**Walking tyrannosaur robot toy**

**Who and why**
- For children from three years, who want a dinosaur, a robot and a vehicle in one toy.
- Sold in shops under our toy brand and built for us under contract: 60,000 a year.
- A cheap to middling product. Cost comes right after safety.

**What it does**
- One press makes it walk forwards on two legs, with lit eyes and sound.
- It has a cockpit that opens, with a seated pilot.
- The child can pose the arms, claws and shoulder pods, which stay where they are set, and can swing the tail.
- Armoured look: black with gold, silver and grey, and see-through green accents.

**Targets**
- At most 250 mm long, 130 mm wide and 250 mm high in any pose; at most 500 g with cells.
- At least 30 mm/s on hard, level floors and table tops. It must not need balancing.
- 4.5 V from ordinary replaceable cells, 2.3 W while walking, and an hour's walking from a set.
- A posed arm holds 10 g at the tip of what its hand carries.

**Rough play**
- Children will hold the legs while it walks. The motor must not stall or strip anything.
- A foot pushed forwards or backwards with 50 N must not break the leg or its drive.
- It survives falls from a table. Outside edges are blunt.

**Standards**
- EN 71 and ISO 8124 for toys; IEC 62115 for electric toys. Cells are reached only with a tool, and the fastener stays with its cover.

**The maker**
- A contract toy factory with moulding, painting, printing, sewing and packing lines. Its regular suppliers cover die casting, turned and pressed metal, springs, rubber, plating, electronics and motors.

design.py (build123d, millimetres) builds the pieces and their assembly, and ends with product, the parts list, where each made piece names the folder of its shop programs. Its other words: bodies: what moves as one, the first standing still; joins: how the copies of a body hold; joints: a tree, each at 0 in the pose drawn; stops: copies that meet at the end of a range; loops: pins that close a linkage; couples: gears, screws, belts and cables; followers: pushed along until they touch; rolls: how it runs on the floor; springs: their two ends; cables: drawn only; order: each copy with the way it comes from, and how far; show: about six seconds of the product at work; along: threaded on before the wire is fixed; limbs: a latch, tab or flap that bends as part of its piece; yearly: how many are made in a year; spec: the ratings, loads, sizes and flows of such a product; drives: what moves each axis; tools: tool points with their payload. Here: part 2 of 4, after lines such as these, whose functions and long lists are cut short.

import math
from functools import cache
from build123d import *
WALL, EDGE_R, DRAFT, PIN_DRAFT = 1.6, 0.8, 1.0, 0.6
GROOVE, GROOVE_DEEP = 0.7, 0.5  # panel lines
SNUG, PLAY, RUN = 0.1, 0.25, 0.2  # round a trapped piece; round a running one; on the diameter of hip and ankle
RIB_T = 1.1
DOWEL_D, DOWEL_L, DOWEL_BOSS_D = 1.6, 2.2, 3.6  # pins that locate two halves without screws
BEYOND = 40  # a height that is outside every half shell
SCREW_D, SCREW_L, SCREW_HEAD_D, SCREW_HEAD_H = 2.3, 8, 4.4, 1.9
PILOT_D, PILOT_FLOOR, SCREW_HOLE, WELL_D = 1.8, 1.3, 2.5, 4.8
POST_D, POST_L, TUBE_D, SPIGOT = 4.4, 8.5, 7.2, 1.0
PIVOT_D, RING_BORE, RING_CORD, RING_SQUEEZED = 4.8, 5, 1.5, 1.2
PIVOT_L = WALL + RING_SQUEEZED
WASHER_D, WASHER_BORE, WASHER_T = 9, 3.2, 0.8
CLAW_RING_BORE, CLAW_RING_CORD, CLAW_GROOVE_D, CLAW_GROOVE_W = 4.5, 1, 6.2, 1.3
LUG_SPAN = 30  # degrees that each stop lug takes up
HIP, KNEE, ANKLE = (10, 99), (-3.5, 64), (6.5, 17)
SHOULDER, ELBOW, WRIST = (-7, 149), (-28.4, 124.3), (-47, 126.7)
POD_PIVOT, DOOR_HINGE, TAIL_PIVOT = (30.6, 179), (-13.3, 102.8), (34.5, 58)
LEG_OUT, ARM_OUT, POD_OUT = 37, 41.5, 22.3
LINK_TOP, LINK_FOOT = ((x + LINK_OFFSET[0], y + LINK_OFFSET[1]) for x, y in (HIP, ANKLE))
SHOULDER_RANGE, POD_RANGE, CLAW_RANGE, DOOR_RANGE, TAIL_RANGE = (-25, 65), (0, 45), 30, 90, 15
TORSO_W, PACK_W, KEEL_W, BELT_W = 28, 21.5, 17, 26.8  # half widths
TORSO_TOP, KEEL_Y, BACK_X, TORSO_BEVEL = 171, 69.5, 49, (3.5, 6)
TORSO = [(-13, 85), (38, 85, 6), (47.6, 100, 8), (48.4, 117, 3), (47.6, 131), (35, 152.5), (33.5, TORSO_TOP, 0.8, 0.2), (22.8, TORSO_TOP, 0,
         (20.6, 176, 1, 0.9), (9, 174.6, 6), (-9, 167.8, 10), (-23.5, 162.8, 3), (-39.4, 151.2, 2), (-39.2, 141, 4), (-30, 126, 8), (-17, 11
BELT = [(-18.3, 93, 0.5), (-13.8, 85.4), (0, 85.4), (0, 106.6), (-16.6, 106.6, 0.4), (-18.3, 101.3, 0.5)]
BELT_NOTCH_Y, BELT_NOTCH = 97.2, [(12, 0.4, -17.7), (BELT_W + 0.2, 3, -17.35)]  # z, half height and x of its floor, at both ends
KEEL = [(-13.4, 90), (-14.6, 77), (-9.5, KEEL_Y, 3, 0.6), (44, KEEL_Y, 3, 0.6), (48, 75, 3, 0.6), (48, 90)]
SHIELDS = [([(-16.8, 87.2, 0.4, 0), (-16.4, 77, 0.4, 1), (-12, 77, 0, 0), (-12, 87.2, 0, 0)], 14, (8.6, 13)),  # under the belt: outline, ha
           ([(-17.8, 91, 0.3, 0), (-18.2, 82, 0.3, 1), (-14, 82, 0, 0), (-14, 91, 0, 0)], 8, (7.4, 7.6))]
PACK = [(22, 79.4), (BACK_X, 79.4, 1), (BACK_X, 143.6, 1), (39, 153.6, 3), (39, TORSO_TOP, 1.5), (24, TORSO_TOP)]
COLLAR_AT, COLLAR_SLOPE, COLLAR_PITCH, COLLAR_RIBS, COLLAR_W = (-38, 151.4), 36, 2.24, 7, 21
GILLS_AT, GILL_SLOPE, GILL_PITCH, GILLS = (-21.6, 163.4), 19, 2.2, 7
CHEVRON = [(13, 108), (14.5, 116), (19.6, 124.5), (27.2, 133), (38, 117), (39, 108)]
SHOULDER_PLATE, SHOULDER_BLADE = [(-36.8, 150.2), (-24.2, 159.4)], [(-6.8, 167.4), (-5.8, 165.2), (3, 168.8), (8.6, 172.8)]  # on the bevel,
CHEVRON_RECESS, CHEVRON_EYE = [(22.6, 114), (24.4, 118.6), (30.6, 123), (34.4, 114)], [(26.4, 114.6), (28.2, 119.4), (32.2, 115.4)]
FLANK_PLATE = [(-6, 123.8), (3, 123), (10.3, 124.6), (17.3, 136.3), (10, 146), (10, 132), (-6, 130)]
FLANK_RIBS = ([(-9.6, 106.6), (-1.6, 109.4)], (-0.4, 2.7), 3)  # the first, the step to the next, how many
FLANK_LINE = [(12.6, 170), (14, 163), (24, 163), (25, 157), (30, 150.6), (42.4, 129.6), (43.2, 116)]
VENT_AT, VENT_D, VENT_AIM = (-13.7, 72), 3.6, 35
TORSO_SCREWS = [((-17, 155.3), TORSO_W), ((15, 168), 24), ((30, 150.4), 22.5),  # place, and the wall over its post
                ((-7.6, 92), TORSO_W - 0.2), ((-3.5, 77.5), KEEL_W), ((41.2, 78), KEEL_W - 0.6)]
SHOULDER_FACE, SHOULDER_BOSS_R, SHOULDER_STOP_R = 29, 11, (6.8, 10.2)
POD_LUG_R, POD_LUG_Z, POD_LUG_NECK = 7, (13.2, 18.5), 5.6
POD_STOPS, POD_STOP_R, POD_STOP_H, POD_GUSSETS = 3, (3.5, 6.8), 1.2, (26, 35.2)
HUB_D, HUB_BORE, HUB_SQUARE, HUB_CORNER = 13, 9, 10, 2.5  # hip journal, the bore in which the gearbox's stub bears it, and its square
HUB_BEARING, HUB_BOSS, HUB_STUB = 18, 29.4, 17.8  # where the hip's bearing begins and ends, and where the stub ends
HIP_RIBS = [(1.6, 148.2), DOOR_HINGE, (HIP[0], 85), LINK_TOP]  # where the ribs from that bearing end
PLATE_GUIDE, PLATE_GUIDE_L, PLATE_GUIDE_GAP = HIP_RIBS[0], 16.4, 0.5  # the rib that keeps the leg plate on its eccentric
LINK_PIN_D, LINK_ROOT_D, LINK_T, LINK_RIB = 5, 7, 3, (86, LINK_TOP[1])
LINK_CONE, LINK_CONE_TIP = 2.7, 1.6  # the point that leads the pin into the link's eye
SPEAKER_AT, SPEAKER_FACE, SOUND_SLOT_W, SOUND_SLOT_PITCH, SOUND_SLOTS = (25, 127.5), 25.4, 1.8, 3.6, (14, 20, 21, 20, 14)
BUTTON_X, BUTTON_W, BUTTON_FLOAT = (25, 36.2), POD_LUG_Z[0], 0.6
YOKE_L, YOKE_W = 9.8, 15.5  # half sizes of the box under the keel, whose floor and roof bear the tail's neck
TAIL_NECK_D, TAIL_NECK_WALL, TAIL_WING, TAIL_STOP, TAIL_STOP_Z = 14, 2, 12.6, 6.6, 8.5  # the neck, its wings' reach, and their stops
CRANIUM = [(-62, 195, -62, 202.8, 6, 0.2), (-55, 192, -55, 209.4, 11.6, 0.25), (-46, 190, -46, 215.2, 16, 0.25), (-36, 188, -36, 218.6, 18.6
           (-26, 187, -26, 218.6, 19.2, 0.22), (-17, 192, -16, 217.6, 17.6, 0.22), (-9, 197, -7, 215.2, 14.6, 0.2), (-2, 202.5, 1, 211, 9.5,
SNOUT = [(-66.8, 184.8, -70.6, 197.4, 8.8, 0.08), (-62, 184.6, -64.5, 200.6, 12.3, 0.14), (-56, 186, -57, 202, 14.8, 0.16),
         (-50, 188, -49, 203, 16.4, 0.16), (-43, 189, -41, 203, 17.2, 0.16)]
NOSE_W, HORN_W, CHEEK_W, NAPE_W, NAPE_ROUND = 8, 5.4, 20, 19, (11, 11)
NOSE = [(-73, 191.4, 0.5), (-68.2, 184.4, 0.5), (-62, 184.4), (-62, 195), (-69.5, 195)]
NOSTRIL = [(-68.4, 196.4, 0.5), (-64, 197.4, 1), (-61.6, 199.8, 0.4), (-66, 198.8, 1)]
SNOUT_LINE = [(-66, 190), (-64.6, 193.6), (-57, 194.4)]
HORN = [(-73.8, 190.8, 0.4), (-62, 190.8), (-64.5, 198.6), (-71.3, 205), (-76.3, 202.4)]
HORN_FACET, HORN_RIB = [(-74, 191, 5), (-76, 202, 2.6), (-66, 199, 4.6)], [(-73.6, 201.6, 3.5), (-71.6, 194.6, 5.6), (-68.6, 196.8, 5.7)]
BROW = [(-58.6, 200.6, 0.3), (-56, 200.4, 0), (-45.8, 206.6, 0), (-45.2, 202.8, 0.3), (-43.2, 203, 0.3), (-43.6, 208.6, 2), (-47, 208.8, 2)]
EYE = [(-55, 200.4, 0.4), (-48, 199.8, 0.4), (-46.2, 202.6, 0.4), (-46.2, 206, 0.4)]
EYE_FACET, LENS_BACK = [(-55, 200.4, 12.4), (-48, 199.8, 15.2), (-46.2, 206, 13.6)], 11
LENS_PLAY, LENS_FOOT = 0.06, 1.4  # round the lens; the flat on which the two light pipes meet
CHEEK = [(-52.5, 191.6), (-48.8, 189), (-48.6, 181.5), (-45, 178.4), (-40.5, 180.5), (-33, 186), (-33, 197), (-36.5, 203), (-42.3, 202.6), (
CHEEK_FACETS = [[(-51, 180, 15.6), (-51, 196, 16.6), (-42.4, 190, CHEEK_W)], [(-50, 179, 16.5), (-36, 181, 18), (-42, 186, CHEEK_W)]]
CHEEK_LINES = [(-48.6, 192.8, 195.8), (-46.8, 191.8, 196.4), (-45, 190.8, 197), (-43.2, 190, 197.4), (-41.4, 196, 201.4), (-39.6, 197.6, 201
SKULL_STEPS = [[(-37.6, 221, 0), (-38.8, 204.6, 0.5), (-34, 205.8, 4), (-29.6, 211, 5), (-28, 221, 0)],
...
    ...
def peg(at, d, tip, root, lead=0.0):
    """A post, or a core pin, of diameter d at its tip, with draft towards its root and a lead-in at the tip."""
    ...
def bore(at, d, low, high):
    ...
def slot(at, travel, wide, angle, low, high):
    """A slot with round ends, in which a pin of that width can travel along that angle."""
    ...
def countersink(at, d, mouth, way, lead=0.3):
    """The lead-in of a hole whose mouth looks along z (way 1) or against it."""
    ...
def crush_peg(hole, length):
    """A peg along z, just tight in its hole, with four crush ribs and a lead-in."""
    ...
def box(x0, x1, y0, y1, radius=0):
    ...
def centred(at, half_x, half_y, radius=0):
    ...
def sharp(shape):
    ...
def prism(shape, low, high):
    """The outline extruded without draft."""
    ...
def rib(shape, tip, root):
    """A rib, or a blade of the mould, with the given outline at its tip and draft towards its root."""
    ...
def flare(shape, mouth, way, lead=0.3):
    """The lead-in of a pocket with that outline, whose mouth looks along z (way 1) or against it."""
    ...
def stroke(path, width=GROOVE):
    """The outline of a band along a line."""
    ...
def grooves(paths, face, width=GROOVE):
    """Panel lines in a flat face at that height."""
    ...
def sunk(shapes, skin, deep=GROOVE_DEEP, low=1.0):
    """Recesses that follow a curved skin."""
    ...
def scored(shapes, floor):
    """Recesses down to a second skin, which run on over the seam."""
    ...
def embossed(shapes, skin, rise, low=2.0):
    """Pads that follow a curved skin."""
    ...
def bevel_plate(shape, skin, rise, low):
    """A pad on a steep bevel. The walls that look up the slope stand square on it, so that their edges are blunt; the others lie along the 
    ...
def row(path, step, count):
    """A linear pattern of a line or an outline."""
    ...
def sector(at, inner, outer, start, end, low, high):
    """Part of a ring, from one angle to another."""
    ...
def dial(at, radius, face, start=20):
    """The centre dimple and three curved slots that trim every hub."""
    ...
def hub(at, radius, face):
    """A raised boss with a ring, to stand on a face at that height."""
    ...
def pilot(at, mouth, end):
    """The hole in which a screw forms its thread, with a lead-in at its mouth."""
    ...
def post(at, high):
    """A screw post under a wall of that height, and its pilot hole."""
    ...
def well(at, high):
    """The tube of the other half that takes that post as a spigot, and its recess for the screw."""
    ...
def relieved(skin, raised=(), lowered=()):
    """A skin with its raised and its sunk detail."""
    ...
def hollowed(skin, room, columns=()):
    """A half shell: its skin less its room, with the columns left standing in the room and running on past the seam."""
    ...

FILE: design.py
def screwed(bosses):
    """Columns and holes of several posts and wells."""
    return [column for column, _ in bosses], [hole for _, holes in bosses for hole in holes]


def dowel_bosses(places):
    return [peg(at, DOWEL_BOSS_D, 0, BEYOND) for at in places]


def dowelled(half, places, right, length=DOWEL_L, tight=False):
    """The left half with pins on its seam, or the right one with their holes. Tight pins have crush ribs."""
    with BuildPart() as shell:
        add(half)
        for at in places:
            if right:
                add([bore(at, DOWEL_D, -1, length + 0.2), countersink(at, DOWEL_D, 0, -1, 0.2)], mode=Mode.SUBTRACT)
            else:
                add(crush_peg(DOWEL_D - 0.02, length).mirror(Plane.XY).translate((*at, 0)) if tight else peg(at, DOWEL_D - SNUG, -length, 0.5, 0.3))
    return other_hand(shell.part) if right else shell.part


def pivot(at, face):
    """A post on that face for a hand-set joint: the limb's wall and the squeezed friction ring lie on it, and the washer seats on its end."""
    return peg(at, PIVOT_D, face + PIVOT_L, face - 0.5, 0.3)


def stop_lug(at, radii, angle, low, high):
    return sector(at, *radii, angle - LUG_SPAN / 2, angle + LUG_SPAN / 2, low, high)


def stop_groove(at, radii, start, end, low, high):
    """An arc groove in which a stop lug runs from start to end."""
    return sector(at, radii[0] - PLAY, radii[1] + PLAY, start - LUG_SPAN / 2 - 0.3, end + LUG_SPAN / 2 + 0.3, low, high)


def pod_stops():
    """The ways that the lugs of a level pod point: one straight up, so that the bracket serves on both sides."""
    return [90 + 360 * k / POD_STOPS for k in range(POD_STOPS)]


def union(solids):
    return solids[0].fuse(*solids[1:])


def other_hand(part):
    with BuildPart() as mirrored:
        add(part.mirror(Plane.XY))
    return mirrored.part


def both_sides(solid):
    return [solid, solid.mirror(Plane.XY)]


# ---------------------------------------------------------------- torso


@cache
def torso_form(wall):
    yoke = box(TAIL_PIVOT[0] - YOKE_L, TAIL_PIVOT[0] + YOKE_L, TAIL_PIVOT[1], KEEL_Y + (wall or 6), 1.5)  # the keel's floor stays as its roof
    return union([pad(TORSO, TORSO_W, TORSO_BEVEL, wall), pad(BELT, BELT_W, (1.2, 1.2), wall), pad(KEEL, KEEL_W, (3, 3), wall), pad(PACK, PACK_W, (1.2, 1.2), wall),
                  pad(yoke, YOKE_W, (1.2, 1.2), wall)])


@cache
def torso_skin():
    """With its armour: collar ribs, plates and ribs on the flank, shields under the belt, gills, and the notch in the belt."""
    collar = [polar(COLLAR_AT, COLLAR_PITCH * (k + 1), COLLAR_SLOPE) for k in range(COLLAR_RIBS)]
    raised = [pad(stroke([root, polar(root, 1.3, COLLAR_SLOPE + 90)], 1.4), COLLAR_W, draft=PIN_DRAFT) for root in collar]
    raised += [pad(shape, TORSO_W + 1.1, (0.9, 0.9), base=TORSO_W - 1) for shape in (CHEVRON, FLANK_PLATE)]
    raised += [pad(stroke(path, 1.9), TORSO_W + 0.6, (0.45, 0.45), base=TORSO_W - 1) for path in row(*FLANK_RIBS)]
    raised += [pad(*shield, rounded=True) for shield in SHIELDS]
    raised += [bevel_plate(shape, pad(TORSO, TORSO_W, TORSO_BEVEL), 1, TORSO_W - TORSO_BEVEL[1]) for shape in (stroke(SHOULDER_PLATE, 2.6), sharp(SHOULDER_BLADE))]
    gills = [stroke([polar(p, 1, 115), polar(p, -6, 115)], 1.1) for p in (polar(GILLS_AT, GILL_PITCH * k, GILL_SLOPE) for k in range(GILLS))]
    notch = Solid.make_loft([Wire.make_polygon([(u, v, z) for u, v, _ in box(-20, x, BELT_NOTCH_Y - h, BELT_NOTCH_Y + h)]) for z, h, x in BELT_NOTCH])
    lowered = [*sunk(gills, torso_form(0), 0.65, TORSO_W - TORSO_BEVEL[1] - 0.5), *grooves([FLANK_LINE], TORSO_W), notch]
    lowered += [prism(sharp(CHEVRON_RECESS), TORSO_W + 0.3, BEYOND), prism(sharp(CHEVRON_EYE), TORSO_W - 0.2, BEYOND)]
    return relieved(torso_form(0), raised, lowered)


def tub_ear(more):
    """The outline of the ear on the tub's slanting rim"""
    (x0, y0), (x1, y1) = DOOR_RIM[1:]
    low, high = TUB_EARS[0] - more, TUB_EARS[1] + more
    return [(x0 + TUB_GAP + (y - y0) * (x1 - x0) / (y1 - y0) + 1.2 * back, y, 0) for y, back in ((low, -more), (low, WALL + more), (high, WALL + more), (high, -more))]


def torso_fittings():
    """What stands inside either half besides its screw bosses"""
    board, nut = (BOARD_Y - BOARD_T - 1.5, BOARD_Y + 1.5), BAY_X - NUT_DEEP - SNUG
    return [peg(HIP, HUB_D + 3.6, HUB_BEARING, BEYOND),  # bearing of the hip
            *(rib(stroke([HIP, end], RIB_T), HUB_BEARING + 1.4, BEYOND) for end in HIP_RIBS),  # spread its load into the shell
            rib(stroke([polar(PLATE_GUIDE, -1, 0), polar(PLATE_GUIDE, PLATE_GUIDE_L, 0)], RIB_T), PLATE_Z[1] + PLATE_GUIDE_GAP, BEYOND),
            peg(SHOULDER, POST_D, SHOULDER_FACE + PIVOT_L - SCREW_L - 0.6, BEYOND),  # takes the shoulder's screw
            peg(DOOR_HINGE, DOOR_PIN_D + 2.8, DOOR_TONGUE + 0.3, BEYOND),  # bearing of the door
            *(peg(at, GEARBOX_PEG_D + 2.6, GEARBOX_W + 0.05, BEYOND) for at, _ in GEARBOX_PEGS),  # sockets of the gearbox
            rib(centred((BELT_NOTCH[0][2] + 1, BELT_NOTCH_Y), 0.7, 3.4), BELT_NOTCH[0][0] - 1, BEYOND),  # keeps the wall behind the belt's notch
            rib(tub_ear(1.5), TUB_W + 0.3, BEYOND),  # seat of the tub's ear
            *(rib(box(*(TAIL_PIVOT[0] + s * x for x in (TAIL_STOP, YOKE_L)), TAIL_PIVOT[1], KEEL_Y + 0.5), TAIL_STOP_Z, 20) for s in (-1, 1)),  # stops of the tail's wing
            peg(LINK_TOP, LINK_ROOT_D, HUB_BEARING + 0.5, BEYOND),  # root of the rear link's pin
            rib(box(LINK_TOP[0] - 0.55, LINK_TOP[0] + 0.55, *LINK_RIB), HUB_BEARING + 1, BEYOND),  # braces it
            peg(CRANK, BUSH_D, ECCENTRIC_Z[1] + 0.5, BEYOND),  # keeps the eccentric on its shaft
            *(rib(box(x - 0.55, x + 0.55, TORSO_TOP - 6.4, TORSO_TOP), BUTTON_W + 0.4, BEYOND) for x in POD_GUSSETS),  # under the pod's lug
            rib(box(CATCH_X - 4, CATCH_X, LATCH_Y + 0.2, LATCH_Y + 4.1), 0, BEYOND),  # the door's catch
            *(rib(box(x - way * 1.4, x + way * RAIL_LIP, *board), RAIL_Z, BEYOND) for x, way in zip(BOARD_X, (1, -1))),  # rails of the board
            rib(box(nut - 1.2, nut, BAY_Y + BAY_SCREW[1] - 1.5, BOARD_Y - 8), CAPTIVE_D / 2 + 0.3, BEYOND),  # keeps the battery door's nut in its pocket
            *(rib(box(BAY_X - 4.6, BAY_X - 3.25, BAY_Y + y - 2.5, BAY_Y + y + 2.5), BAY_OUT[0] + 0.15, PACK_W - 1) for y in BAY_RIBS)]  # behind the battery box's flange


def torso_openings():
    """What the seam leaves open."""
    return [rib(box(LATCH_FRONT - WALL, DOOR_HINGE[0] + 0.6, DOOR_SILL - 1.4, DOOR_TOP + 0.5), DOOR_W + 0.3, -1),  # chest
            rib(box(DOOR_HINGE[0] - DOOR_PIN_D / 2 - 0.2, DOOR_HINGE[0] + 7.5, DOOR_HINGE[1] - 0.6, DOOR_HINGE[1] + 7), DOOR_TONGUE + 0.3, -1),  # the door's gooseneck
            rib(sharp(LATCH_WAY), LATCH_W + 0.4, -1),
            Solid.make_cylinder(VENT_D / 2, 5, Plane((*VENT_AT, 0), z_dir=(*polar((0, 0), 1, VENT_AIM), 0))),
            rib(box(*BUTTON_X, TORSO_TOP - 3, TORSO_TOP + 3), BUTTON_W, -1),  # start button
            rib(box(BOARD_X[1] - 1, BOARD_X[1] + 5, SLIDE_Y - 1.25, SLIDE_Y + 1.25), 2.5, -1),  # power lever
            rib(centred((BACK_X, BAY_Y), 3, BAY_OUT[1] + SNUG), BAY_OUT[0] + SNUG, -1),  # battery box
            Solid.make_cylinder(TAIL_NECK_D / 2 + 0.15, KEEL_Y - TAIL_PIVOT[1] + 4, Plane((TAIL_PIVOT[0], TAIL_PIVOT[1] - 1, 0), z_dir=(0, 1, 0))),  # the tail's neck
            neck_room(TORSO_SCREWS[0][0])]


def torso_half(right):
    columns, holes = screwed([(well if right else post)(at, high) for at, high in TORSO_SCREWS])
    inside, (lug_foot, lug_face) = TORSO_W - WALL, POD_LUG_Z
    pin_end, slit = LEG_OUT + LINK_T / 2 + 0.6, box(BOARD_X[0] - 0.05, BOARD_X[1] + 0.05, BOARD_Y - BOARD_T - SNUG, BOARD_Y + SNUG)
    holes += [peg(HIP, HUB_D + RUN, LEG_OUT - THIGH_IN, HUB_BEARING - 0.1), countersink(HIP, HUB_D + RUN + 0.25, HUB_BEARING, -1)]
    holes += [peg(LINK_TOP, 2.2, LEG_OUT, LEG_OUT - 5), peg(DOOR_HINGE, DOOR_PIN_D + RUN, DOOR_TONGUE + DOOR_PIN_L + 0.5, -1)]
    holes += [pilot(at, face + PIVOT_L, face - SCREW_L) for at, face in ((SHOULDER, SHOULDER_FACE), (POD_PIVOT, lug_face))]
    holes += [peg(at, GEARBOX_PEG_D + SNUG, high - PILOT_FLOOR, GEARBOX_W - 1) for at, high in GEARBOX_PEGS]
    holes += [stop_groove(POD_PIVOT, POD_STOP_R, a - POD_RANGE[1], a - POD_RANGE[0], lug_face - POD_STOP_H - 0.2, lug_face + 1) for a in pod_stops()]
    holes += [rib(tub_ear(SNUG), TUB_TAB + 0.3, TUB_W), rib(slit, BOARD_W + SNUG, RAIL_Z - 0.5),
              flare(slit, RAIL_Z, -1, 0.6) & prism(box(*BOARD_X, 0, TORSO_TOP), 0, BOARD_W)]
    holes += [peg(LINK_TOP, LINK_ROOT_D - 2 * WALL, LEG_OUT - 4, HUB_BEARING - 1), peg(CRANK, BUSH_D - 2.4, inside, ECCENTRIC_Z[1])]
    with BuildPart() as torso:
        add(hollowed(torso_skin(), torso_form(WALL), columns + torso_fittings()))
        add(torso_openings(), mode=Mode.SUBTRACT)
        # the shoulder's pivot with its stop lug, the pod's lug and pivot, the hip's boss, and the pointed pin of the rear link
        add([drum(SHOULDER, SHOULDER_BOSS_R, SHOULDER_FACE, base=TORSO_W - 0.5), pivot(SHOULDER, SHOULDER_FACE),
             stop_lug(SHOULDER, SHOULDER_STOP_R, 90, SHOULDER_FACE - 0.5, SHOULDER_FACE + WALL)])
        add([drum(POD_PIVOT, POD_LUG_R, lug_face, 0.4, base=lug_foot), pivot(POD_PIVOT, lug_face),
             pad(box(POD_PIVOT[0] - POD_LUG_NECK, POD_PIVOT[0] + POD_LUG_NECK, TORSO_TOP - 1.2, POD_PIVOT[1]), lug_face - 0.4, base=lug_foot)])
        add(drum(HIP, HUB_D / 2 + 1.7, HUB_BOSS, 0.3, base=TORSO_W - 0.5))
        add([peg(LINK_TOP, LINK_PIN_D, pin_end, TORSO_W - 0.5), peg(LINK_TOP, LINK_ROOT_D, LEG_OUT - LINK_T / 2 - PLAY, TORSO_W - 0.5, 0.3),
             turned(LINK_TOP, [(0, pin_end), (LINK_PIN_D / 2, pin_end), (LINK_CONE_TIP / 2, pin_end + LINK_CONE), (0, pin_end + LINK_CONE)])])
        if right:  # the speaker's ring and its sound slots
            ring = [(-2, inside + 0.5), (-2, SPEAKER_FACE), (0.05, SPEAKER_FACE), (0.05, SPEAKER_FACE - 1.5), (0.35, SPEAKER_FACE - 2), (1.3, SPEAKER_FACE - 2), (1.4, inside + 0.5)]
            add(turned(SPEAKER_AT, [(SPEAKER_D / 2 + r, z) for r, z in ring]))
            holes += [prism(centred(polar(SPEAKER_AT, SOUND_SLOT_PITCH * k, 90), long / 2, SOUND_SLOT_W / 2, 0.8), inside - 0.5, BEYOND) for k, long in enumerate(SOUND_SLOTS, -2)]
        add(holes, mode=Mode.SUBTRACT)
    return torso.part


def make_torso_left():
    return torso_half(False)


def make_torso_right():
    return other_hand(torso_half(True))


# ---------------------------------------------------------------- neck, head and jaw


@cache
def neck_form(wall):
    column = pad(NECK, NECK_W, NECK_BEVEL, wall)
    if wall > 0:
        return column
    facet = lambda first, last: [(*first[:2], NECK_W - 4), (*last[:2], NECK_W - 4.4), (first[0] + 7, first[1] + 4, NECK_W)]
    return union([column, *(pad(shape, NECK_W + 0.3 * k, wall=wall, facets=[facet(shape[0], shape[-1])]) for k, shape in enumerate(NECK_PLATES, 1))])


def neck_room(tube):
    """What the neck takes out of torso or head, whose screw tube runs through it."""
    return neck_form(-SNUG).cut(bore(tube, TUBE_D + 0.8, -1, 30))


@cache
def neck_half():
    nicks = [stroke(path) for x, y in NECK_NICKS for path in row([(x, y), (x - 0.6, y + 2.2)], (1.3, 0.6), 2)]
    with BuildPart() as neck:
        add(hollowed(neck_form(0), neck_form(WALL), dowel_bosses(NECK_DOWELS)))
        add([peg(at, TUBE_D + 0.9, 25, 0) for at in (TORSO_SCREWS[0][0], HEAD_SCREWS[1][0])], mode=Mode.SUBTRACT)  # screw tubes of torso and head lock it
        add([rib(box(*way), NECK_WAY_W, -1) for way in NECK_WAYS], mode=Mode.SUBTRACT)
        add(sunk(nicks, neck_form(0), low=9), mode=Mode.SUBTRACT)
    return neck.part


def make_neck_left():
    return dowelled(neck_half(), NECK_DOWELS, False)


def make_neck_right():
    return dowelled(neck_half(), NECK_DOWELS, True)


@cache
def head_form(wall):
    return union([limb(CRANIUM, 1.2 * wall), limb(SNOUT, wall), pad(NAPE, NAPE_W, NAPE_ROUND, wall, rounded=True), pad(NOSE, NOSE_W, (1.4, 1.4), wall),
                  pad(CHEEK, CHEEK_W, wall=wall, facets=CHEEK_FACETS), pad(HORN, HORN_W, wall=wall, facets=[HORN_FACET]), pad(box(*GULLET), GULLET_W, wall=wall)])


@cache
def head_skin():
    """With brow, nostril, the horn's rib and two hubs; the steps between the skull's plates, and panel lines."""
    snout, ear_face = limb(SNOUT), CHEEK_W + 0.3
    raised = [*embossed([BROW], limb(CRANIUM), 1.2), *embossed([NOSTRIL], snout, 1.2), drum(EAR, EAR_R, ear_face, base=12), hub(EAR, EAR_R - 1, ear_face),
              hub(NECK_HUB, NECK_HUB_R, NAPE_W), pad(sharp(HORN_RIB), HORN_W + 1, base=2, facets=[HORN_RIB])]
    lowered = [*scored(SKULL_STEPS, limb(CRANIUM, 0.85)), *sunk([stroke(SNOUT_LINE, 1)], snout, 0.6), *dial(EAR, 2.6, ear_face + 1.3), *dial(NECK_HUB, 1.9, NAPE_W + 1.3)]
    lowered += sunk([stroke(path) for path in [*row(*NAPE_VENTS), *NAPE_LINES]], pad(NAPE, NAPE_W, NAPE_ROUND, rounded=True), low=8)
    lowered += sunk([stroke(CHEEK_RIM), *(stroke([(x, y), (x + 0.5, top)]) for x, y, top in CHEEK_LINES)], pad(CHEEK, CHEEK_W, facets=CHEEK_FACETS), low=12)
    return relieved(relieved(head_form(0), raised, lowered), embossed([stroke(path) for path in SKULL_RIBS], limb(CRANIUM, 0.85), 0.5, 8))


def lamp_plane():
    return Plane((*LAMP_AT, 0), x_dir=(0, 1, 0), z_dir=(-1, 0, 0))


def head_half(right):
    columns, holes = screwed([(well if right else post)(at, high) for at, high in HEAD_SCREWS])
    (x0, x1, y0, y1, span), mouth = JAW_TAB, JAW_PLAN[1][1] + 0.4
    columns.append(rib(box(x0 - 5, x1 + 6, y0 - 6, y1 + 1.5), mouth, 30))  # takes the jaw's tab
    columns.append(rib(box(LAMP_AT[0] - 2.3, LAMP_AT[0] + 1.2, LAMP_AT[1] - 3.1, LAMP_AT[1] + 3.1), 0, 30))  # cradle of the eye lamp
    holes += [lamp_plane() * bore((0, 0), LAMP_D + SNUG, -2, 3), lamp_plane() * bore((0, 0), LAMP_RIM_D + SNUG, -0.05, LAMP_RIM_H + 0.05)]
    holes.append(rib(box(x0 - 0.05, x1 + 0.05, y0 - 0.05, y1 + 0.05), span + 0.2, 10))
    with BuildPart() as head:
        add(hollowed(head_skin(), head_form(WALL), columns))
        add([prism(EYE, 4, 30), rib(sharp(MOUTH), mouth, -1)], mode=Mode.SUBTRACT)
        add([neck_room(HEAD_SCREWS[1][0]), rib(sharp(NAPE_FOOT), 30, -1)], mode=Mode.SUBTRACT)
        add(holes, mode=Mode.SUBTRACT)
    return head.part


def make_head_left():
    return head_half(False)


def make_head_right():
    return other_hand(head_half(True))


def mirrored_plan(half, radius):
    """A whole outline from the x and half widths of one side."""
    return [(x, -w, radius) for x, w in half] + [(x, w, radius) for x, w in half[::-1]]


def make_jaw():
    """A trough that is drawn from its mould downwards, with its teeth on the rim and a tab on each side."""
    hanging, plan = Plane((0, JAW_RIM + 1, 0), x_dir=(1, 0, 0), z_dir=(0, -1, 0)), mirrored_plan(JAW_PLAN, 1.5)
    belly = [[(x, side * w, JAW_RIM + 1 - y) for x, w, y in JAW_BELLY] for side in (-1, 1)]
    seat = JAW_RIM + 1 - TONGUE_Y
    with BuildPart() as jaw:
        add(hanging * pad(plan, 20, draft=JAW_DRAFT, facets=belly))
        add(prism(JAW, -20, 20), mode=Mode.INTERSECT)
        add(both_sides(prism(box(*JAW_TAB[:4]), 11, JAW_TAB[4])))
        with BuildPart(mode=Mode.SUBTRACT):
            add(hanging * pad([(x - (x == JAW_PLAN[-1][0]), w, r) for x, w, r in plan], 22, wall=WALL, draft=JAW_DRAFT, facets=belly))
            add(prism(JAW_FLOOR, -20, 20), mode=Mode.INTERSECT)
            add(hanging * peg((TONGUE_PEG_X, 0), TONGUE_PEG_D + 2.2, seat, 20), mode=Mode.SUBTRACT)
        add(hanging * bore((TONGUE_PEG_X, 0), TONGUE_PEG_D + 0.05, seat - 1, seat + 3), mode=Mode.SUBTRACT)
    return jaw.part

def make_mouth_insert():
    """The clear gun that lies in the mouth."""
    upright = Plane((0, TONGUE_Y, 0), x_dir=(1, 0, 0), z_dir=(0, 1, 0))
    with BuildPart() as insert:
        add(upright * pad(mirrored_plan(TONGUE_PLAN, 1.5), TONGUE_H, (1, 1)))
        add([upright * drum((TONGUE_KNOB[0], side * TONGUE_KNOB[1]), 2, 7.4, 1, base=1) for side in (-1, 1)])
        add([upright * prism(box(x, x + 0.8, -9, 9), TONGUE_H - GROOVE, TONGUE_H + 0.8) for x in TONGUE_NOTCHES], mode=Mode.SUBTRACT)
        add(upright * peg((TONGUE_PEG_X, 0), TONGUE_PEG_D - 0.06, -2.8, 0.5, 0.3))
    return insert.part


def make_eye_lens_left():
    """It fills the eye. Its light pipe runs in to the seam, where a face at 45 degrees turns half of the lamp's beam outward"""
    x = EYE[-1][0] - LENS_FOOT
    pipe = pad(EYE, LENS_BACK, wall=LENS_PLAY, draft=PIN_DRAFT, facets=[[(x, 0, LENS_BACK), (x, 1, LENS_BACK), (x - 1, 0, LENS_BACK - 1)]])
    with BuildPart() as lens:
        add(pad(EYE, CHEEK_W, wall=LENS_PLAY, base=LENS_BACK, draft=PIN_DRAFT, facets=[EYE_FACET]))
        add(pipe.mirror(Plane.XY.offset(LENS_BACK / 2)))
    return lens.part


def make_eye_lens_right():
    return other_hand(make_eye_lens_left())


# ---------------------------------------------------------------- trim discs, on two pegs or a spigot


def trim_pegs(places, seat):
    return [peg(at, TRIM_PEG_D - 0.06, seat - TRIM_PEG_L, seat + 0.5, 0.3) for at in places]


def gripping_pegs(places, seat):
    """Pegs that bite into their sockets, for a disc that is prised off to reach a screw."""
    return [crush_peg(TRIM_PEG_D + 0.04, GRIP_L + 0.5).mirror(Plane.XY).translate((*at, seat)) for at in places]


def peg_sockets(places, seat):
    return [peg(at, 2 * TRIM_PEG_D, seat - GRIP_L, BEYOND) for at in places]


def grip_holes(places, seat):
    return [peg(at, TRIM_PEG_D - 0.02, seat - GRIP_L - 1.2, seat + 3) for at in places]


def trim_holes(places, seat):
    return [bore(at, TRIM_PEG_D + 0.04, seat - TRIM_PEG_L - 1.2, seat + 3) for at in places]


def beside(at, apart, angle):
    return [polar(at, apart, angle), polar(at, apart, angle + 180)]


def dished(radius, rim, crest, inner, high):
    """A trim disc on z = 0: a cone up from its rim, a dish, and a raised centre."""
    return turned((0, 0), [(0, 0), (radius, 0), (radius - 0.1, rim), (0.74 * radius, crest), (0.68 * radius, crest),
                           (inner + 0.9, crest - 1), (inner + 0.3, crest - 1), (inner, high), (0, high)])


def spoked(disc, angles):
    """That disc with radial lines from its dish to its rim."""
    radius, skin = disc[0], dished(*disc)
    return relieved(skin, lowered=sunk([stroke([polar((0, 0), r, a) for r in (disc[3] + 1.4, radius - 0.4)]) for a in angles], skin, low=0.5))


def make_shoulder_disc():
    """Its fin points along x."""
    with BuildPart() as disc:
        add(dished(*SHOULDER_DISC))
        add(pad(SHOULDER_FIN, 2.2, (0.6, 0.6)))
        add(gripping_pegs(beside((0, 0), SHOULDER_PEGS, 0), 0))
        add(grooves([[(x, y * 6.2), (x + 0.3, y * 9.6)] for x in (-1, 0.6) for y in (-1, 1)], SHOULDER_DISC[2] - GROOVE_DEEP), mode=Mode.SUBTRACT)
        add(bore((0, 0), RED_SPIGOT_D + 0.06, -1, 5), mode=Mode.SUBTRACT)
    return disc.part


def make_red_centre():
    seat, spigot = SHOULDER_DISC[4], RED_SPIGOT_D / 2
    with BuildPart() as centre:
        add(turned((0, 0), [(2, 0.3), (spigot - 0.32, 0.3), (spigot - 0.02, 0.6), (spigot, seat), (RED_R, seat), (RED_R - 0.1, RED_TOP - 0.6), (RED_R - 0.7, RED_TOP),
                            (1.8, RED_TOP), (0.4, RED_TOP - 0.9), (0, RED_TOP - 0.9), (0, RED_TOP - 2.2), (1.9, RED_TOP - 2.2)]))
        add(dial((0, 0), RED_R - 0.4, RED_TOP)[1:], mode=Mode.SUBTRACT)
    return centre.part


def make_elbow_disc_left():
    """With the piston that runs up the arm."""
    with BuildPart() as disc:
        add(spoked(ELBOW_DISC, ELBOW_SPOKES).translate((*ELBOW, ELBOW_SEAT)))
        add(pad(PISTON, ELBOW_SEAT + 1.2, (1, 1), base=UPPER_ARM_W))
        add(drum(ELBOW, ELBOW_BOSS_R + 0.2, ELBOW_SEAT, 0, base=6).fuse(drum(SHOULDER, SHOULDER_R + 0.3, ARM_W, 0, base=6)), mode=Mode.SUBTRACT)
        add(trim_pegs(beside(ELBOW, ELBOW_PEGS, ELBOW_TRIM), ELBOW_SEAT))
        add([*dial(ELBOW, ELBOW_DISC[3] - 0.2, ELBOW_SEAT + ELBOW_DISC[4]), *grooves([PISTON_LINE], ELBOW_SEAT + 1.2)], mode=Mode.SUBTRACT)
    return disc.part


def make_elbow_disc_right():
    return other_hand(make_elbow_disc_left())


def make_wrist_cap():
    inner, outer = CAP_SPIGOT_R
    with BuildPart() as cap:
        add(turned((0, 0), [(0, 0), (WRIST_CAP_R, 0), (WRIST_CAP_R - 0.1, 0.9), (WRIST_CAP_R - 0.8, WRIST_CAP_H), (0, WRIST_CAP_H)]))
        add(turned((0, 0), [(inner, 0.5), (inner, -0.6), (inner + 0.2, -0.8), (outer - 0.2, -0.8), (outer, -0.6), (outer, 0.5)]))
        add(dial((0, 0), 3.2, WRIST_CAP_H), mode=Mode.SUBTRACT)
    return cap.part


def make_hip_disc_left():
    """With its fin, and the ribbed hose that runs down to the knee."""
    face, crown = HIP_SEAT + HIP_DISC_H, HIP_SEAT + HIP_HUB_H
    with BuildPart() as disc:
        add(turned(HIP, [(0, HIP_SEAT), (HIP_R - 0.3, HIP_SEAT), (HIP_R - 0.45, HIP_SEAT + 2.2), (HIP_R - 2.8, face), (HIP_HUB_R, face), (HIP_HUB_R - 0.4, crown), (0, crown)]))
        add(pad(HIP_FIN, HIP_SEAT + 1.6, (0.6, 0.6), base=HIP_SEAT))
        add(pad(stroke(HOSE, HOSE_W), HIP_SEAT + 2, (0.9, 0.9), base=HIP_SEAT))
        add(pad(MUSCLE, 30, wall=-0.2, base=HIP_SEAT - 1, draft=-PIN_DRAFT), mode=Mode.SUBTRACT)
        add(gripping_pegs(HIP_PEGS, HIP_SEAT))
        add([*dial(HIP, HIP_HUB_R - 1, crown, 60), *grooves([[polar(HIP, 6, a), polar(HIP, 11.4, a)] for a in (35, 55)], face),
             *grooves([beside(at, 2.4, 150) for at in HOSE_RINGS], HIP_SEAT + 1.7)], mode=Mode.SUBTRACT)
    return disc.part


def make_hip_disc_right():
    return other_hand(make_hip_disc_left())


def make_knee_disc():
    """Its lug points along x."""
    radius, _, crest, inner, high = KNEE_DISC
    with BuildPart() as disc:
        add(spoked(KNEE_DISC, KNEE_SPOKES))
        add(pad(box(5.4, radius + 0.2, -1.8, 1.8, 0.4), crest + 0.2, (0.4, 0.4)))
        add(trim_pegs(beside((0, 0), KNEE_PEGS, 0), 0))
        add(dial((0, 0), inner - 0.4, high), mode=Mode.SUBTRACT)
    return disc.part


def make_ankle_cap():
    with BuildPart() as cap:
        add(turned((0, 0), [(0, 0), (ANKLE_R - 0.3, 0), (ANKLE_R - 0.4, 0.9), (ANKLE_R - 2.6, ANKLE_CAP_H), (0, ANKLE_CAP_H)]))
        add(trim_pegs(beside((0, 0), ANKLE_PEGS, 0), 0))
        add(grooves([[(s * 1.6, 0), (s * (ANKLE_R - 1.6), 0)] for s in (-1, 1)], ANKLE_CAP_H), mode=Mode.SUBTRACT)
    return cap.part


# ---------------------------------------------------------------- legs


@cache
def insert_form(wall):
    return pad(INSERT, INSERT_W, (0.9, 0.9), wall)


@cache
def insert_half():
    """The ribbed shin strut and the damper under it."""
    x, y = INSERT_RIB_AT
    with BuildPart() as insert:
        add(hollowed(insert_form(0), insert_form(WALL), dowel_bosses(INSERT_DOWELS)))
        add(scored(row(box(x - 4.6, x, y, y + GROOVE), (0, INSERT_PITCH), INSERT_RIBS), insert_form(0.6)), mode=Mode.SUBTRACT)
    return insert.part


def make_shin_insert_left():
    return dowelled(insert_half(), INSERT_DOWELS, False)


def make_shin_insert_right():
    return dowelled(insert_half(), INSERT_DOWELS, True)


def leg_form(wall, outer):
    solids = [pad(THIGH, THIGH_W, THIGH_ROUND, wall, rounded=True) if outer else pad(THIGH, THIGH_IN, (2, 2), wall), pad(GUARD, GUARD_W, (3, 3), wall),
              pad(KNEE_FILL, KNEE_FILL_W if outer else THIGH_IN - 0.4, (2.4, 2.4), wall), pad(LEDGE, LEDGE_W, (1.6, 1.6), wall), pad(SHIN, SHIN_W, SHIN_ROUND, wall, rounded=True),
              drum(KNEE, KNEE_R, KNEE_SEAT if outer else KNEE_IN, 1.4, wall), drum(ANKLE, ANKLE_R, ANKLE_SEAT, 0.8, wall)]
    if outer:
        solids += [pad(MUSCLE, MUSCLE_W, MUSCLE_ROUND, wall, rounded=True), drum(HIP, HIP_R + 0.3, HIP_SEAT, 0.3, wall)]
    return union(solids)


def leg_skin(outer):
    """With the plate on the knee guard, the rail on the ledge, lines on guard, shin and ledge, and vents in the calf."""
    raised = [pad(GUARD_PLATE, GUARD_W + 1, (1, 1), base=GUARD_W - 3.2), pad(sharp(LEDGE_RAIL), SHIN_W + 0.4, base=LEDGE_W - 1, facets=[LEDGE_RAIL_FACET])]
    raised += [] if outer else [hub(KNEE, 8, KNEE_IN), turned(ANKLE, [(r, ANKLE_SEAT + z) for r, z in ANKLE_RING])]
    lowered = [*grooves(row(*SHIN_LINES), SHIN_W), *grooves([GUARD_LINE], GUARD_W), *scored([box(*LEDGE_LINE)], pad(LEDGE, LEDGE_W, (1.6, 1.6), GROOVE_DEEP))]
    lowered += sunk([stroke(path, 1.5) for path in row(*CALF_VENTS)], pad(SHIN, SHIN_W, SHIN_ROUND, rounded=True), low=10)
    return relieved(leg_form(0, outer), raised, lowered)


@cache
def leg_half(outer):
    (*columns, ankle_post), holes = screwed([(well if (way > 0) == outer else post)(at, high) for at, high, way in LEG_SCREWS])
    journal, cheek = peg(ANKLE, TUBE_D, 0, BEYOND, 0.4), LINK_T / 2 + PLAY  # each half bears its own side of the foot
    columns.append(rib(stroke(beside(LINK_GUIDE, 4.2, LINK_SLANT), 1.3), cheek, 30))  # the two halves' ribs keep the link between them, and so on its pin
    if outer:
        journal = journal.fuse(ankle_post)
        columns += [peg(THIGH_SCREW, THIGH_WELL_D + 2.4, THIGH_W - 5.6, 30), *peg_sockets(HIP_PEGS, HIP_SEAT)]
        holes += [peg(THIGH_SCREW, THIGH_WELL_D, THIGH_W - 4, 25), *grip_holes(HIP_PEGS, HIP_SEAT), *trim_holes(beside(KNEE, KNEE_PEGS, KNEE_TRIM), KNEE_SEAT),
                  *trim_holes(beside(ANKLE, ANKLE_PEGS, ANKLE_TRIM), ANKLE_SEAT), bore(HIP, WELL_D + 0.8, 10, 25), peg(ANKLE, TUBE_D - 2 * WALL, POST_L - SPIGOT, 25)]
    else:  # the ribbed socket for the leg plate's square, and the post that holds the link's eye before the torso's pin
        square = centred(HIP, HUB_SQUARE / 2, HUB_SQUARE / 2, HUB_CORNER - 0.1)
        columns += [peg(HIP, HUB_D + 2.2, -WALL, 30), *(rib(stroke([HIP, end], RIB_T), cheek + 0.4, 30) for end in THIGH_RIBS), peg(LINK_GUIDE, LINK_GUIDE_D, -LINK_T / 2, 30, 0.5)]
        holes += [rib(square, 0, 12), flare(square, THIGH_IN, 1, 0.7), bore(HIP, SCREW_HOLE, -3, 1), slot(LINK_TOP, LINK_TRAVEL, LINK_ROOT_D + 1.2, LINK_SLANT + 90, 2, 12)]
    with BuildPart() as leg:
        add(hollowed(leg_skin(outer), leg_form(WALL, outer), columns))
        add([insert_form(-SNUG), rib(sharp(FORK), FORK_GAP, -1)], mode=Mode.SUBTRACT)  # the fork goes over the foot
        add(journal & bore(ANKLE, 12, -20, ANKLE_SEAT - 1))
        add(holes, mode=Mode.SUBTRACT)
    return leg.part


def make_left_leg_outer():
    return leg_half(True)


def make_left_leg_inner():
    return other_hand(leg_half(False))


def make_right_leg_outer():
    return other_hand(leg_half(True))


def make_right_leg_inner():
    return leg_half(False)


def make_rear_link():
    """Parallel to the leg, it keeps the sole level"""
    with BuildPart() as link:
        add(pad(REAR_LINK, LINK_T / 2, base=-LINK_T / 2))
        add([drum(at, LINK_PIN_D / 2 + 1.7, LINK_T / 2, 0.2, base=-LINK_T / 2) for at in (LINK_TOP, LINK_FOOT)])
        with Locations(LINK_TOP, LINK_FOOT):
            Hole((LINK_PIN_D + PLAY) / 2)
        add([countersink(at, LINK_PIN_D + PLAY, way * LINK_T / 2, way, 0.5) for at in (LINK_TOP, LINK_FOOT) for way in (-1, 1)], mode=Mode.SUBTRACT)
        add(slot(LINK_GUIDE, LINK_TRAVEL, LINK_GUIDE_D + 2 * LINK_GUIDE_PLAY, LINK_SLANT + 90, -LINK_T, LINK_T), mode=Mode.SUBTRACT)
    return link.part


# ---------------------------------------------------------------- feet


@cache
def foot_form(wall):
    return union([pad(INSTEP, INSTEP_W, (2, 2), wall), pad(BIG_TOE, BIG_TOE_W, (1.2, 1.2), wall), pad(SKIRT, FOOT_W, (2, 2), wall), pad(HEEL, HEEL_W, (1.8, 1.8), wall)])


@cache
def foot_skin():
    """With the side toe, its seat and its guard, the welt, the wedge and the hub on the heel and vents in the skirt."""
    raised = [pad(SIDE_TOE, INSTEP_W + SIDE_TOE_W, (0.8, 0.8)), pad(box(*TOE_SEAT), TOE_SEAT_W), pad(TOE_GUARD, TOE_GUARD_W, (1.6, 3))]
    raised += [pad(TOE_CREST, TOE_CREST_W, (0.4, 0.4)), pad(box(*WELT), FOOT_W - 0.3), pad(HEEL_WEDGE, FOOT_W + 0.2, base=HEEL_W - 1), drum(HEEL_HUB, HEEL_HUB_R, FOOT_W + 0.6, 0.9)]
    return relieved(foot_form(0), raised, grooves(row(*SKIRT_VENTS), FOOT_W, 0.9))


def pawl_pin(roller):
    return roller[0] + PAWL_OFFSET[0], roller[1] + PAWL_OFFSET[1]


def toe_slide():
    """A slide that is drawn from the sole: it parts the side toe from the big one, and cores it."""
    upright, side = Plane((0, 0, 0), x_dir=(1, 0, 0), z_dir=(0, 1, 0)), INSTEP_W + SIDE_TOE_W  # its y runs against z
    raised = lambda x1, z0, z1, top: upright * pad(box(-56, x1, -z1, -z0), top, base=-TOE_SLIDE_L, draft=PIN_DRAFT)
    core = raised(0, INSTEP_W + WALL - 0.2, side - WALL + 0.2, 20) & prism(SIDE_TOE_CORE, 0, 30)
    return union([raised(TOE_GAP_END, *TOE_GAP, 21), raised(TOE_GAP_END, TOE_GAP[1] - 1, side + 2, TOE_SOLE), core])


def foot_half(right, cored=True):
    columns, holes = screwed([(well if right else post)(at, high) for at, high in FOOT_SCREWS])
    columns += [peg(ANKLE, TUBE_D + 3.2, LINK_T / 2 + 1, 30), peg(LINK_FOOT, LINK_PIN_D + 1.6, LINK_T / 2 + PLAY, 30)]
    columns += [peg(pawl_pin(at), PAWL_PIN_D + 1.8, RATCHET_W / 2 + PLAY, 30) for at in ROLLERS]
    seat = [(0, 9), (1.9, 9), (AXLE_D / 2 + 0.02, ROLLER_HALF + 0.7), (AXLE_D / 2, AXLE_L / 2 + 0.2), (0, AXLE_L / 2 + 0.2)]  # its floor locates the axle
    holes += [peg(ANKLE, TUBE_D + RUN, 0, 20), countersink(ANKLE, TUBE_D + RUN + 0.25, INSTEP_W, 1), peg(LINK_FOOT, 2.6, 14, -1), *(turned(at, seat) for at in ROLLERS)]
    holes += [toe_slide()] if cored else []
    with BuildPart() as foot:
        add(hollowed(foot_skin(), foot_form(WALL), columns))
        add([peg(at, TYRE_D + 1, ROLLER_HALF + PLAY, -1) for at in ROLLERS], mode=Mode.SUBTRACT)  # wheel wells
        add(rib(box(*LINK_WAY), LINK_T / 2 + 0.5, -1), mode=Mode.SUBTRACT)
        add([peg(at, AXLE_D + 2.6, ROLLER_HALF + PLAY, top) for at, top in zip(ROLLERS, (TOE_SEAT_W - 0.4, HEEL_W - 1))])  # bosses of the axles
        add([peg(LINK_FOOT, LINK_PIN_D, 0, LINK_T), *(peg(pawl_pin(at), PAWL_PIN_D, 0, LINK_T) for at in ROLLERS)])
        add(holes, mode=Mode.SUBTRACT)
    return foot.part


def make_foot_left():
    return foot_half(False)


def make_foot_right():
    return other_hand(foot_half(True))


def make_roller():
    """It runs on a fixed axle. Splined tyre seats at both ends, and the ratchet between them"""
    pitch, seat, hole = 360 / RATCHET_TEETH, ROLLER_D / 2, GEAR_BORE / 2
    teeth = [(*polar((0, 0), r, k * pitch + a), 0) for k in range(RATCHET_TEETH) for r, a in ((RATCHET_ROOT, 0), (RATCHET_R, 0), (RATCHET_R, 4))]
    half = [(0, 0), (seat + 0.8, 0), (seat + 0.72, TYRE_Z), (seat + 0.02, TYRE_Z), (seat - 0.02, ROLLER_HALF - 0.4), (seat - 0.4, ROLLER_HALF), (0, ROLLER_HALF)]
    core = [(0, 0), (hole, 0), (hole + 0.08, ROLLER_HALF - 0.3), (hole + 0.48, ROLLER_HALF + 0.1), (0, ROLLER_HALF + 0.1)]
    with BuildPart() as roller:
        add(union(both_sides(turned((0, 0), half))))
        add(prism(teeth, -RATCHET_W / 2, RATCHET_W / 2))
        with PolarLocations(0, SPLINES):
            add(both_sides(rib(box(seat - 0.5, seat + SPLINE_H, -0.45, 0.45), ROLLER_HALF - 0.8, TYRE_Z - 0.5)))
        add(union(both_sides(turned((0, 0), core))), mode=Mode.SUBTRACT)
    return roller.part


def make_tyre():
    inner, wide = (ROLLER_D - TYRE_STRETCH) / 2, TYRE_W - 0.2
    with BuildPart() as tyre:
        with BuildSketch(Plane.XZ):
            with Locations((inner, 0)):
                Rectangle(TYRE_D / 2 - inner, wide, align=Align.MIN)
            chamfer(vertices().group_by(Axis.X)[-1], 0.5)
        revolve(axis=Axis.Z)
        with PolarLocations(TYRE_D / 2, TREADS, 180 / TREADS):
            Box(2 * TREAD_DEEP, TREAD_W, 2 * TYRE_W, mode=Mode.SUBTRACT)
    return tyre.part


def make_pawl():
    """Its weight lays it on the ratchet"""
    x, y, _ = Vector(*polar((0, 0), RATCHET_ROOT + 0.12, 89)) - Vector(PAWL_OFFSET)
    finger = [(x, y, 0), (x + 0.5, y + 0.5, 0), (x + 2.4, y + 1.1, 0), (0, -1, 0), (0, 1.8, 0), (x, y + 3, 0.8)]
    with BuildPart() as pawl:
        add(drum((0, 0), PAWL_PIN_D, RATCHET_W / 2, 0.2, base=-RATCHET_W / 2))
        add(pad(finger, RATCHET_W / 2, base=-RATCHET_W / 2, draft=PIN_DRAFT))
        Hole((PAWL_PIN_D + PLAY) / 2)
    return pawl.part


# ---------------------------------------------------------------- arms and hands


def arm_form(wall, outer):
    solids = [drum(SHOULDER, SHOULDER_R, ARM_W if outer else ARM_OUT - SHOULDER_FACE, 2.2, wall), pad(UPPER_ARM, UPPER_ARM_W, (2.4, 2.4), wall),
              drum(ELBOW, ELBOW_R, ELBOW_W, 3.4, wall), drum(ELBOW, ELBOW_BOSS_R, ELBOW_SEAT, 0.3, wall), limb(FOREARM, wall), pad(CUP, CUP_W, (2, 2), wall, rounded=True)]
    return union(solids if wall else [*solids, drum(WRIST, WRIST_R, WRIST_SEAT)])


def arm_skin(outer):
    """With lugs and nicks round the shoulder, the biceps' blocks, a line on the forearm and nicks under the elbow."""
    skin, radial = arm_form(0, outer), lambda angle, start, end: [polar(SHOULDER, SHOULDER_R + r, angle) for r in (start, end)]
    raised = [pad(stroke(radial(angle, -2.2, 0.9), width), 6.6, (0.6, 0.6)) for angle, width in SHOULDER_LUGS]
    raised += [*(pad(stroke(path, width), high, (0.8, 0.8)) for path, width, high in BICEPS), pad(BICEPS_STUD, UPPER_ARM_W + 0.8, (0.4, 0.4), base=5)]
    lowered = [rib(stroke(radial(angle, -0.6, 2)), -1, 14) for angle in SHOULDER_NICKS] + sunk([stroke(FOREARM_LINE)], skin, low=5)
    lowered += [rib(stroke([polar(ELBOW, ELBOW_R + r, angle) for r in (-0.6, 2)]), -1, 14) for angle in ELBOW_NICKS]
    return relieved(skin, raised, lowered)


def shoulder_hub(floor):
    """The ring and the ribs that stiffen the inner half's wall round the pivot"""
    tip, ends = floor - SHOULDER_HUB_H, [polar(SHOULDER, SHOULDER_R - WALL / 2, SHOULDER_RIB_AT + SHOULDER_RIB_PITCH * k) for k in range(SHOULDER_RIBS)]
    return [peg(SHOULDER, SHOULDER_HUB_D, tip, BEYOND), *(rib(stroke([SHOULDER, end], RIB_T), tip, BEYOND) for end in ends)]


@cache
def arm_half(outer):
    columns, holes = screwed([(post if outer else well)(ELBOW, ELBOW_SEAT)])
    cheek, pegs, floor = HAND_W + SNUG, beside(SHOULDER, SHOULDER_PEGS, SHOULDER_TRIM), ARM_OUT - SHOULDER_FACE - WALL
    with BuildPart() as arm:
        add(hollowed(arm_skin(outer), arm_form(WALL, outer), columns + (peg_sockets(pegs, ARM_W) if outer else shoulder_hub(floor))))
        add([rib(sharp(CUFF_SLOT), cheek, -1), peg(WRIST, 2 * (HAND_R + SNUG), cheek, -1)], mode=Mode.SUBTRACT)  # the hand, and the lower claw's sweep
        add(peg(HAND_KEY, HAND_KEY_D, HAND_W - 1.4, ARM_W - 1, 0.3))
        if outer:  # the wrist post, the way to the shoulder's screw, and the seats of the trim
            add(peg(WRIST, POST_D, -cheek, ELBOW_SEAT - 0.5, 0.3))
            holes += [pilot(WRIST, -cheek, 4), peg(WRIST, 2, 5.4, 15), bore(SHOULDER, WASHER_D + 0.8, 5, 15)]
            holes += [sector(WRIST, CAP_SPIGOT_R[0] - 0.05, CAP_SPIGOT_R[1] + 0.05, 0, 360, WRIST_SEAT - 0.85, 15),
                      *grip_holes(pegs, ARM_W), *trim_holes(beside(ELBOW, ELBOW_PEGS, ELBOW_TRIM), ELBOW_SEAT)]
        else:  # the wrist's screw, the shoulder's bearing, the recess for its ring and washer, and its stop
            add(peg(WRIST, TUBE_D, cheek, ELBOW_SEAT - 0.5))
            holes += [bore(WRIST, SCREW_HOLE, 0, 15), bore(WRIST, WELL_D, cheek + WALL, 15), bore(SHOULDER, PIVOT_D + PLAY, 5, 15), peg(SHOULDER, WASHER_D + 0.5, floor, 0)]
            holes.append(stop_groove(SHOULDER, SHOULDER_STOP_R, 90 + SHOULDER_RANGE[0], 90 + SHOULDER_RANGE[1], ARM_OUT - SHOULDER_FACE - 2, 15))
        add(holes, mode=Mode.SUBTRACT)
    return arm.part


def make_left_arm_outer():
    return arm_half(True)


def make_left_arm_inner():
    return other_hand(arm_half(False))


def make_right_arm_outer():
    return other_hand(arm_half(True))


def make_right_arm_inner():
    return arm_half(False)


def upper_claw_form(wall):
    return union([drum(WRIST, HAND_R, HAND_W, 0.8, wall), pad(UPPER_CLAW, HAND_W - 0.2, (2.4, 2.6), wall, facets=[UPPER_CLAW_FACET])])


def blaster_plane():
    return Plane((*WRIST, 0), x_dir=(0, 0, 1), z_dir=(*polar((0, 0), 1, BLASTER_AIM), 0))


@cache
def upper_claw_half():
    """One of two fingers, on half of the hand's drum. The edges of its window stop the lower claw."""
    shut, wide = (polar(WRIST, CLAW_NECK_W / 2 + 0.02, a) for a in (CLAW_NECK - 90, CLAW_NECK + CLAW_RANGE + 90))
    window = sharp([shut, polar(shut, HAND_R + 3, CLAW_NECK), polar(wide, HAND_R + 3, CLAW_NECK + CLAW_RANGE), wide])
    skin, (x0, x1, y0, y1) = upper_claw_form(0), FINGER_SLOT
    columns = [peg(WRIST, TUBE_D, CLAW_EYE_T + SNUG, 20), rib(box(x0, x1 + 1.2, y0, y1), 0, 9), *dowel_bosses(UPPER_CLAW_DOWELS)]
    with BuildPart() as claw:
        add(hollowed(relieved(skin, lowered=sunk([stroke(path) for path in UPPER_CLAW_LINES], skin, low=4)), upper_claw_form(WALL), columns))
        add([rib(box(*FINGER_SLOT), FINGER_GAP, -1), blaster_plane() * bore((0, 0), BLASTER_SPIGOT + 0.05, 4.6, 12), rib(window, CLAW_EYE_T + SNUG, -1),
             bore(WRIST, POST_D + 0.6, -1, 9), bore(HAND_KEY, HAND_KEY_D + SNUG, 4, 9)], mode=Mode.SUBTRACT)
    return claw.part


def make_upper_claw_left():
    """Pressed on its pins, so that no solvent gets to the lower claw; the arm's cheeks keep the halves together."""
    return dowelled(upper_claw_half(), UPPER_CLAW_DOWELS, False, tight=True)


def make_upper_claw_right():
    return dowelled(upper_claw_half(), UPPER_CLAW_DOWELS, True)


def lower_claw_form(wall):
    return pad(LOWER_CLAW, CLAW_W, (1.6, 1.8), wall, facets=[LOWER_CLAW_FACET])


@cache
def lower_claw_half():
    """Its eye holds half the groove of the ring that grips the wrist post."""
    skin = relieved(lower_claw_form(0), lowered=sunk([stroke(path) for path in LOWER_CLAW_LINES], lower_claw_form(0), 0.4, 3))
    with BuildPart() as claw:
        add(hollowed(skin, lower_claw_form(WALL), [peg(WRIST, 2 * (HAND_R + PLAY + WALL), 0, 10), *dowel_bosses(LOWER_CLAW_DOWELS[:1])]))
        add(peg(WRIST, 2 * (HAND_R + PLAY), -1, 10), mode=Mode.SUBTRACT)
        add([drum(WRIST, CLAW_EYE_R, CLAW_EYE_T, 0.2), pad(stroke([WRIST, polar(WRIST, HAND_R + 1.2, CLAW_NECK)], CLAW_NECK_W), CLAW_EYE_T)])
        with Locations(Plane((*WRIST, 0), z_dir=(0, 0, -1))):
            CounterBoreHole((POST_D + 0.45) / 2, CLAW_GROOVE_D / 2, CLAW_GROOVE_W / 2)
    return claw.part


def make_lower_claw_left():
    return dowelled(lower_claw_half(), LOWER_CLAW_DOWELS, False, CLAW_DOWEL_L)


def make_lower_claw_right():
    return dowelled(lower_claw_half(), LOWER_CLAW_DOWELS, True, CLAW_DOWEL_L)

def make_blaster():
    """Along z from the wrist's axis."""
    spigot, foot = BLASTER_SPIGOT / 2, BLASTER_CORE[-1][1]
    with BuildPart() as blaster:
        with BuildSketch(Plane.XZ):
            Polygon((spigot - 0.4, foot), (spigot - 0.04, foot + 0.4), (spigot, HAND_R + SNUG), *BLASTER, *BLASTER_CORE, align=None)
        revolve(axis=Axis.Z)
        with PolarLocations(6, BLASTER_FLUTES, 180 / BLASTER_FLUTES):
            add(peg((0, 0), 1.7, 11.6, 22), mode=Mode.SUBTRACT)
    return blaster.part


# ---------------------------------------------------------------- shoulder pods


def pod_form(wall):
    return pad(POD, POD_W, (3, 3), wall, rounded=True, facets=POD_FACETS)


@cache
def pod_skin():
    """With its sunk panel, vents and two bands."""
    lowered = [prism(POD_PANEL, POD_W - GROOVE_DEEP, 20), *grooves([path for vents in POD_VENTS for path in row(*vents)], POD_W, 0.8)]
    return relieved(pod_form(0), lowered=lowered + scored([stroke([(x, 6), (x, 43)]) for x in POD_BANDS], pod_form(0.4)))


def pod_half(right):
    columns, holes = screwed([(well if right else post)(at, POD_BOSS) for at in POD_SCREWS])
    columns.append(rib(box(POD_FRONT + 3.75, POD_FRONT + 4.95, POD_AXIS - 5, POD_AXIS + 5), 5.6, 20))  # behind the nose
    mouth = rib(box(POD_FRONT - 1, POD_FRONT + 2.4, POD_AXIS - POD_MOUTH[1], POD_AXIS + POD_MOUTH[1]), POD_MOUTH[0], -1)
    slot = rib(box(-BRACKET_TOP - SNUG, BRACKET_TOP + SNUG, 7, BRACKET_NECK[1] + 0.4), BRACKET_W + SNUG, -1)
    with BuildPart() as pod:
        add(hollowed(pod_skin(), pod_form(WALL), columns))
        add([mouth, slot, *holes], mode=Mode.SUBTRACT)
    return pod.part


def make_pod_left():
    return pod_half(False)


def make_pod_right():
    return other_hand(pod_half(True))


def make_pod_nose():
    """A finned intake with its cone; z points forward from the pod's mouth."""
    w, h = (half - SNUG for half in POD_MOUTH)
    reach = lambda angle: 1 / max(abs(c) / (half - 0.4) for c, half in zip(polar((0, 0), 1, angle), (h, w)))
    fins = [stroke([polar((0, 0), 3.6, a), polar((0, 0), reach(a), a)], 0.9) for fin in POD_FINS for a in (fin, fin + 180)]
    with BuildPart() as nose:
        add([pad(centred((0, 0), h, w, 0.5), -0.3, base=-2.4, draft=PIN_DRAFT), pad(centred((0, 0), h + 0.5, w + 0.6, 0.5), -1.9, base=-3.6)])
        add(pad(centred((0, 0), h - 0.7, w - 0.7, 0.3), -2.2, base=0, draft=50), mode=Mode.SUBTRACT)
        add([prism(fin, -3, -0.8) for fin in fins])
        with BuildSketch(Plane.XZ):
            with BuildLine():
                Spline(*POD_CONE, tangents=[(-0.03, 1), (-1, 0)])
                Polyline(POD_CONE[-1], (0, POD_CONE[0][1]), POD_CONE[0])
            make_face()
        revolve(axis=Axis.Z)
        add(turned((0, 0), [(0, -4), (3, -4), (2.7, 2), (1.3, 6.6), (0, 7.2)]), mode=Mode.SUBTRACT)  # core of the cone
    return nose.part


def make_pod_bracket():
    """It faces the torso with z = -BRACKET_W, and its two eyes lie on the pod's screw tubes."""
    (x, y), (half, low, high, thick) = polar((0, 0), BRACKET_R - 0.05, -17), BRACKET_EYES
    side = [(x, y, 0), *((BRACKET_TOP, level, EDGE_R) for level in BRACKET_NECK)]
    with BuildPart() as bracket:
        add(pad([*side, *((-u, v, r) for u, v, r in side[::-1])], BRACKET_W - 0.3, base=-BRACKET_W))
        add([drum((0, 0), BRACKET_R, BRACKET_W, base=-BRACKET_W), pad([(-half, low, 0), (half, low, 0), (half, high, 4), (-half, high, 4)], thick - BRACKET_W, base=-BRACKET_W)])
        add([stop_lug((0, 0), POD_STOP_R, a, -BRACKET_W - POD_STOP_H, -BRACKET_W + 0.5) for a in pod_stops()])
        add([peg((0, 0), WASHER_D + 0.5, WALL - BRACKET_W, 6), bore((0, 0), PIVOT_D + PLAY, -6, 0), *(bore(at, TUBE_D + 0.3, -6, 6) for at in POD_SCREWS)], mode=Mode.SUBTRACT)
        add([rib([(s * u, v, r) for u, v, r in BRACKET_POCKET], WALL - BRACKET_W, 6) for s in (-1, 1)], mode=Mode.SUBTRACT)
        add(grooves([[(0, -WASHER_D / 2), (0, -BRACKET_R - 1)]], BRACKET_W), mode=Mode.SUBTRACT)
    return bracket.part
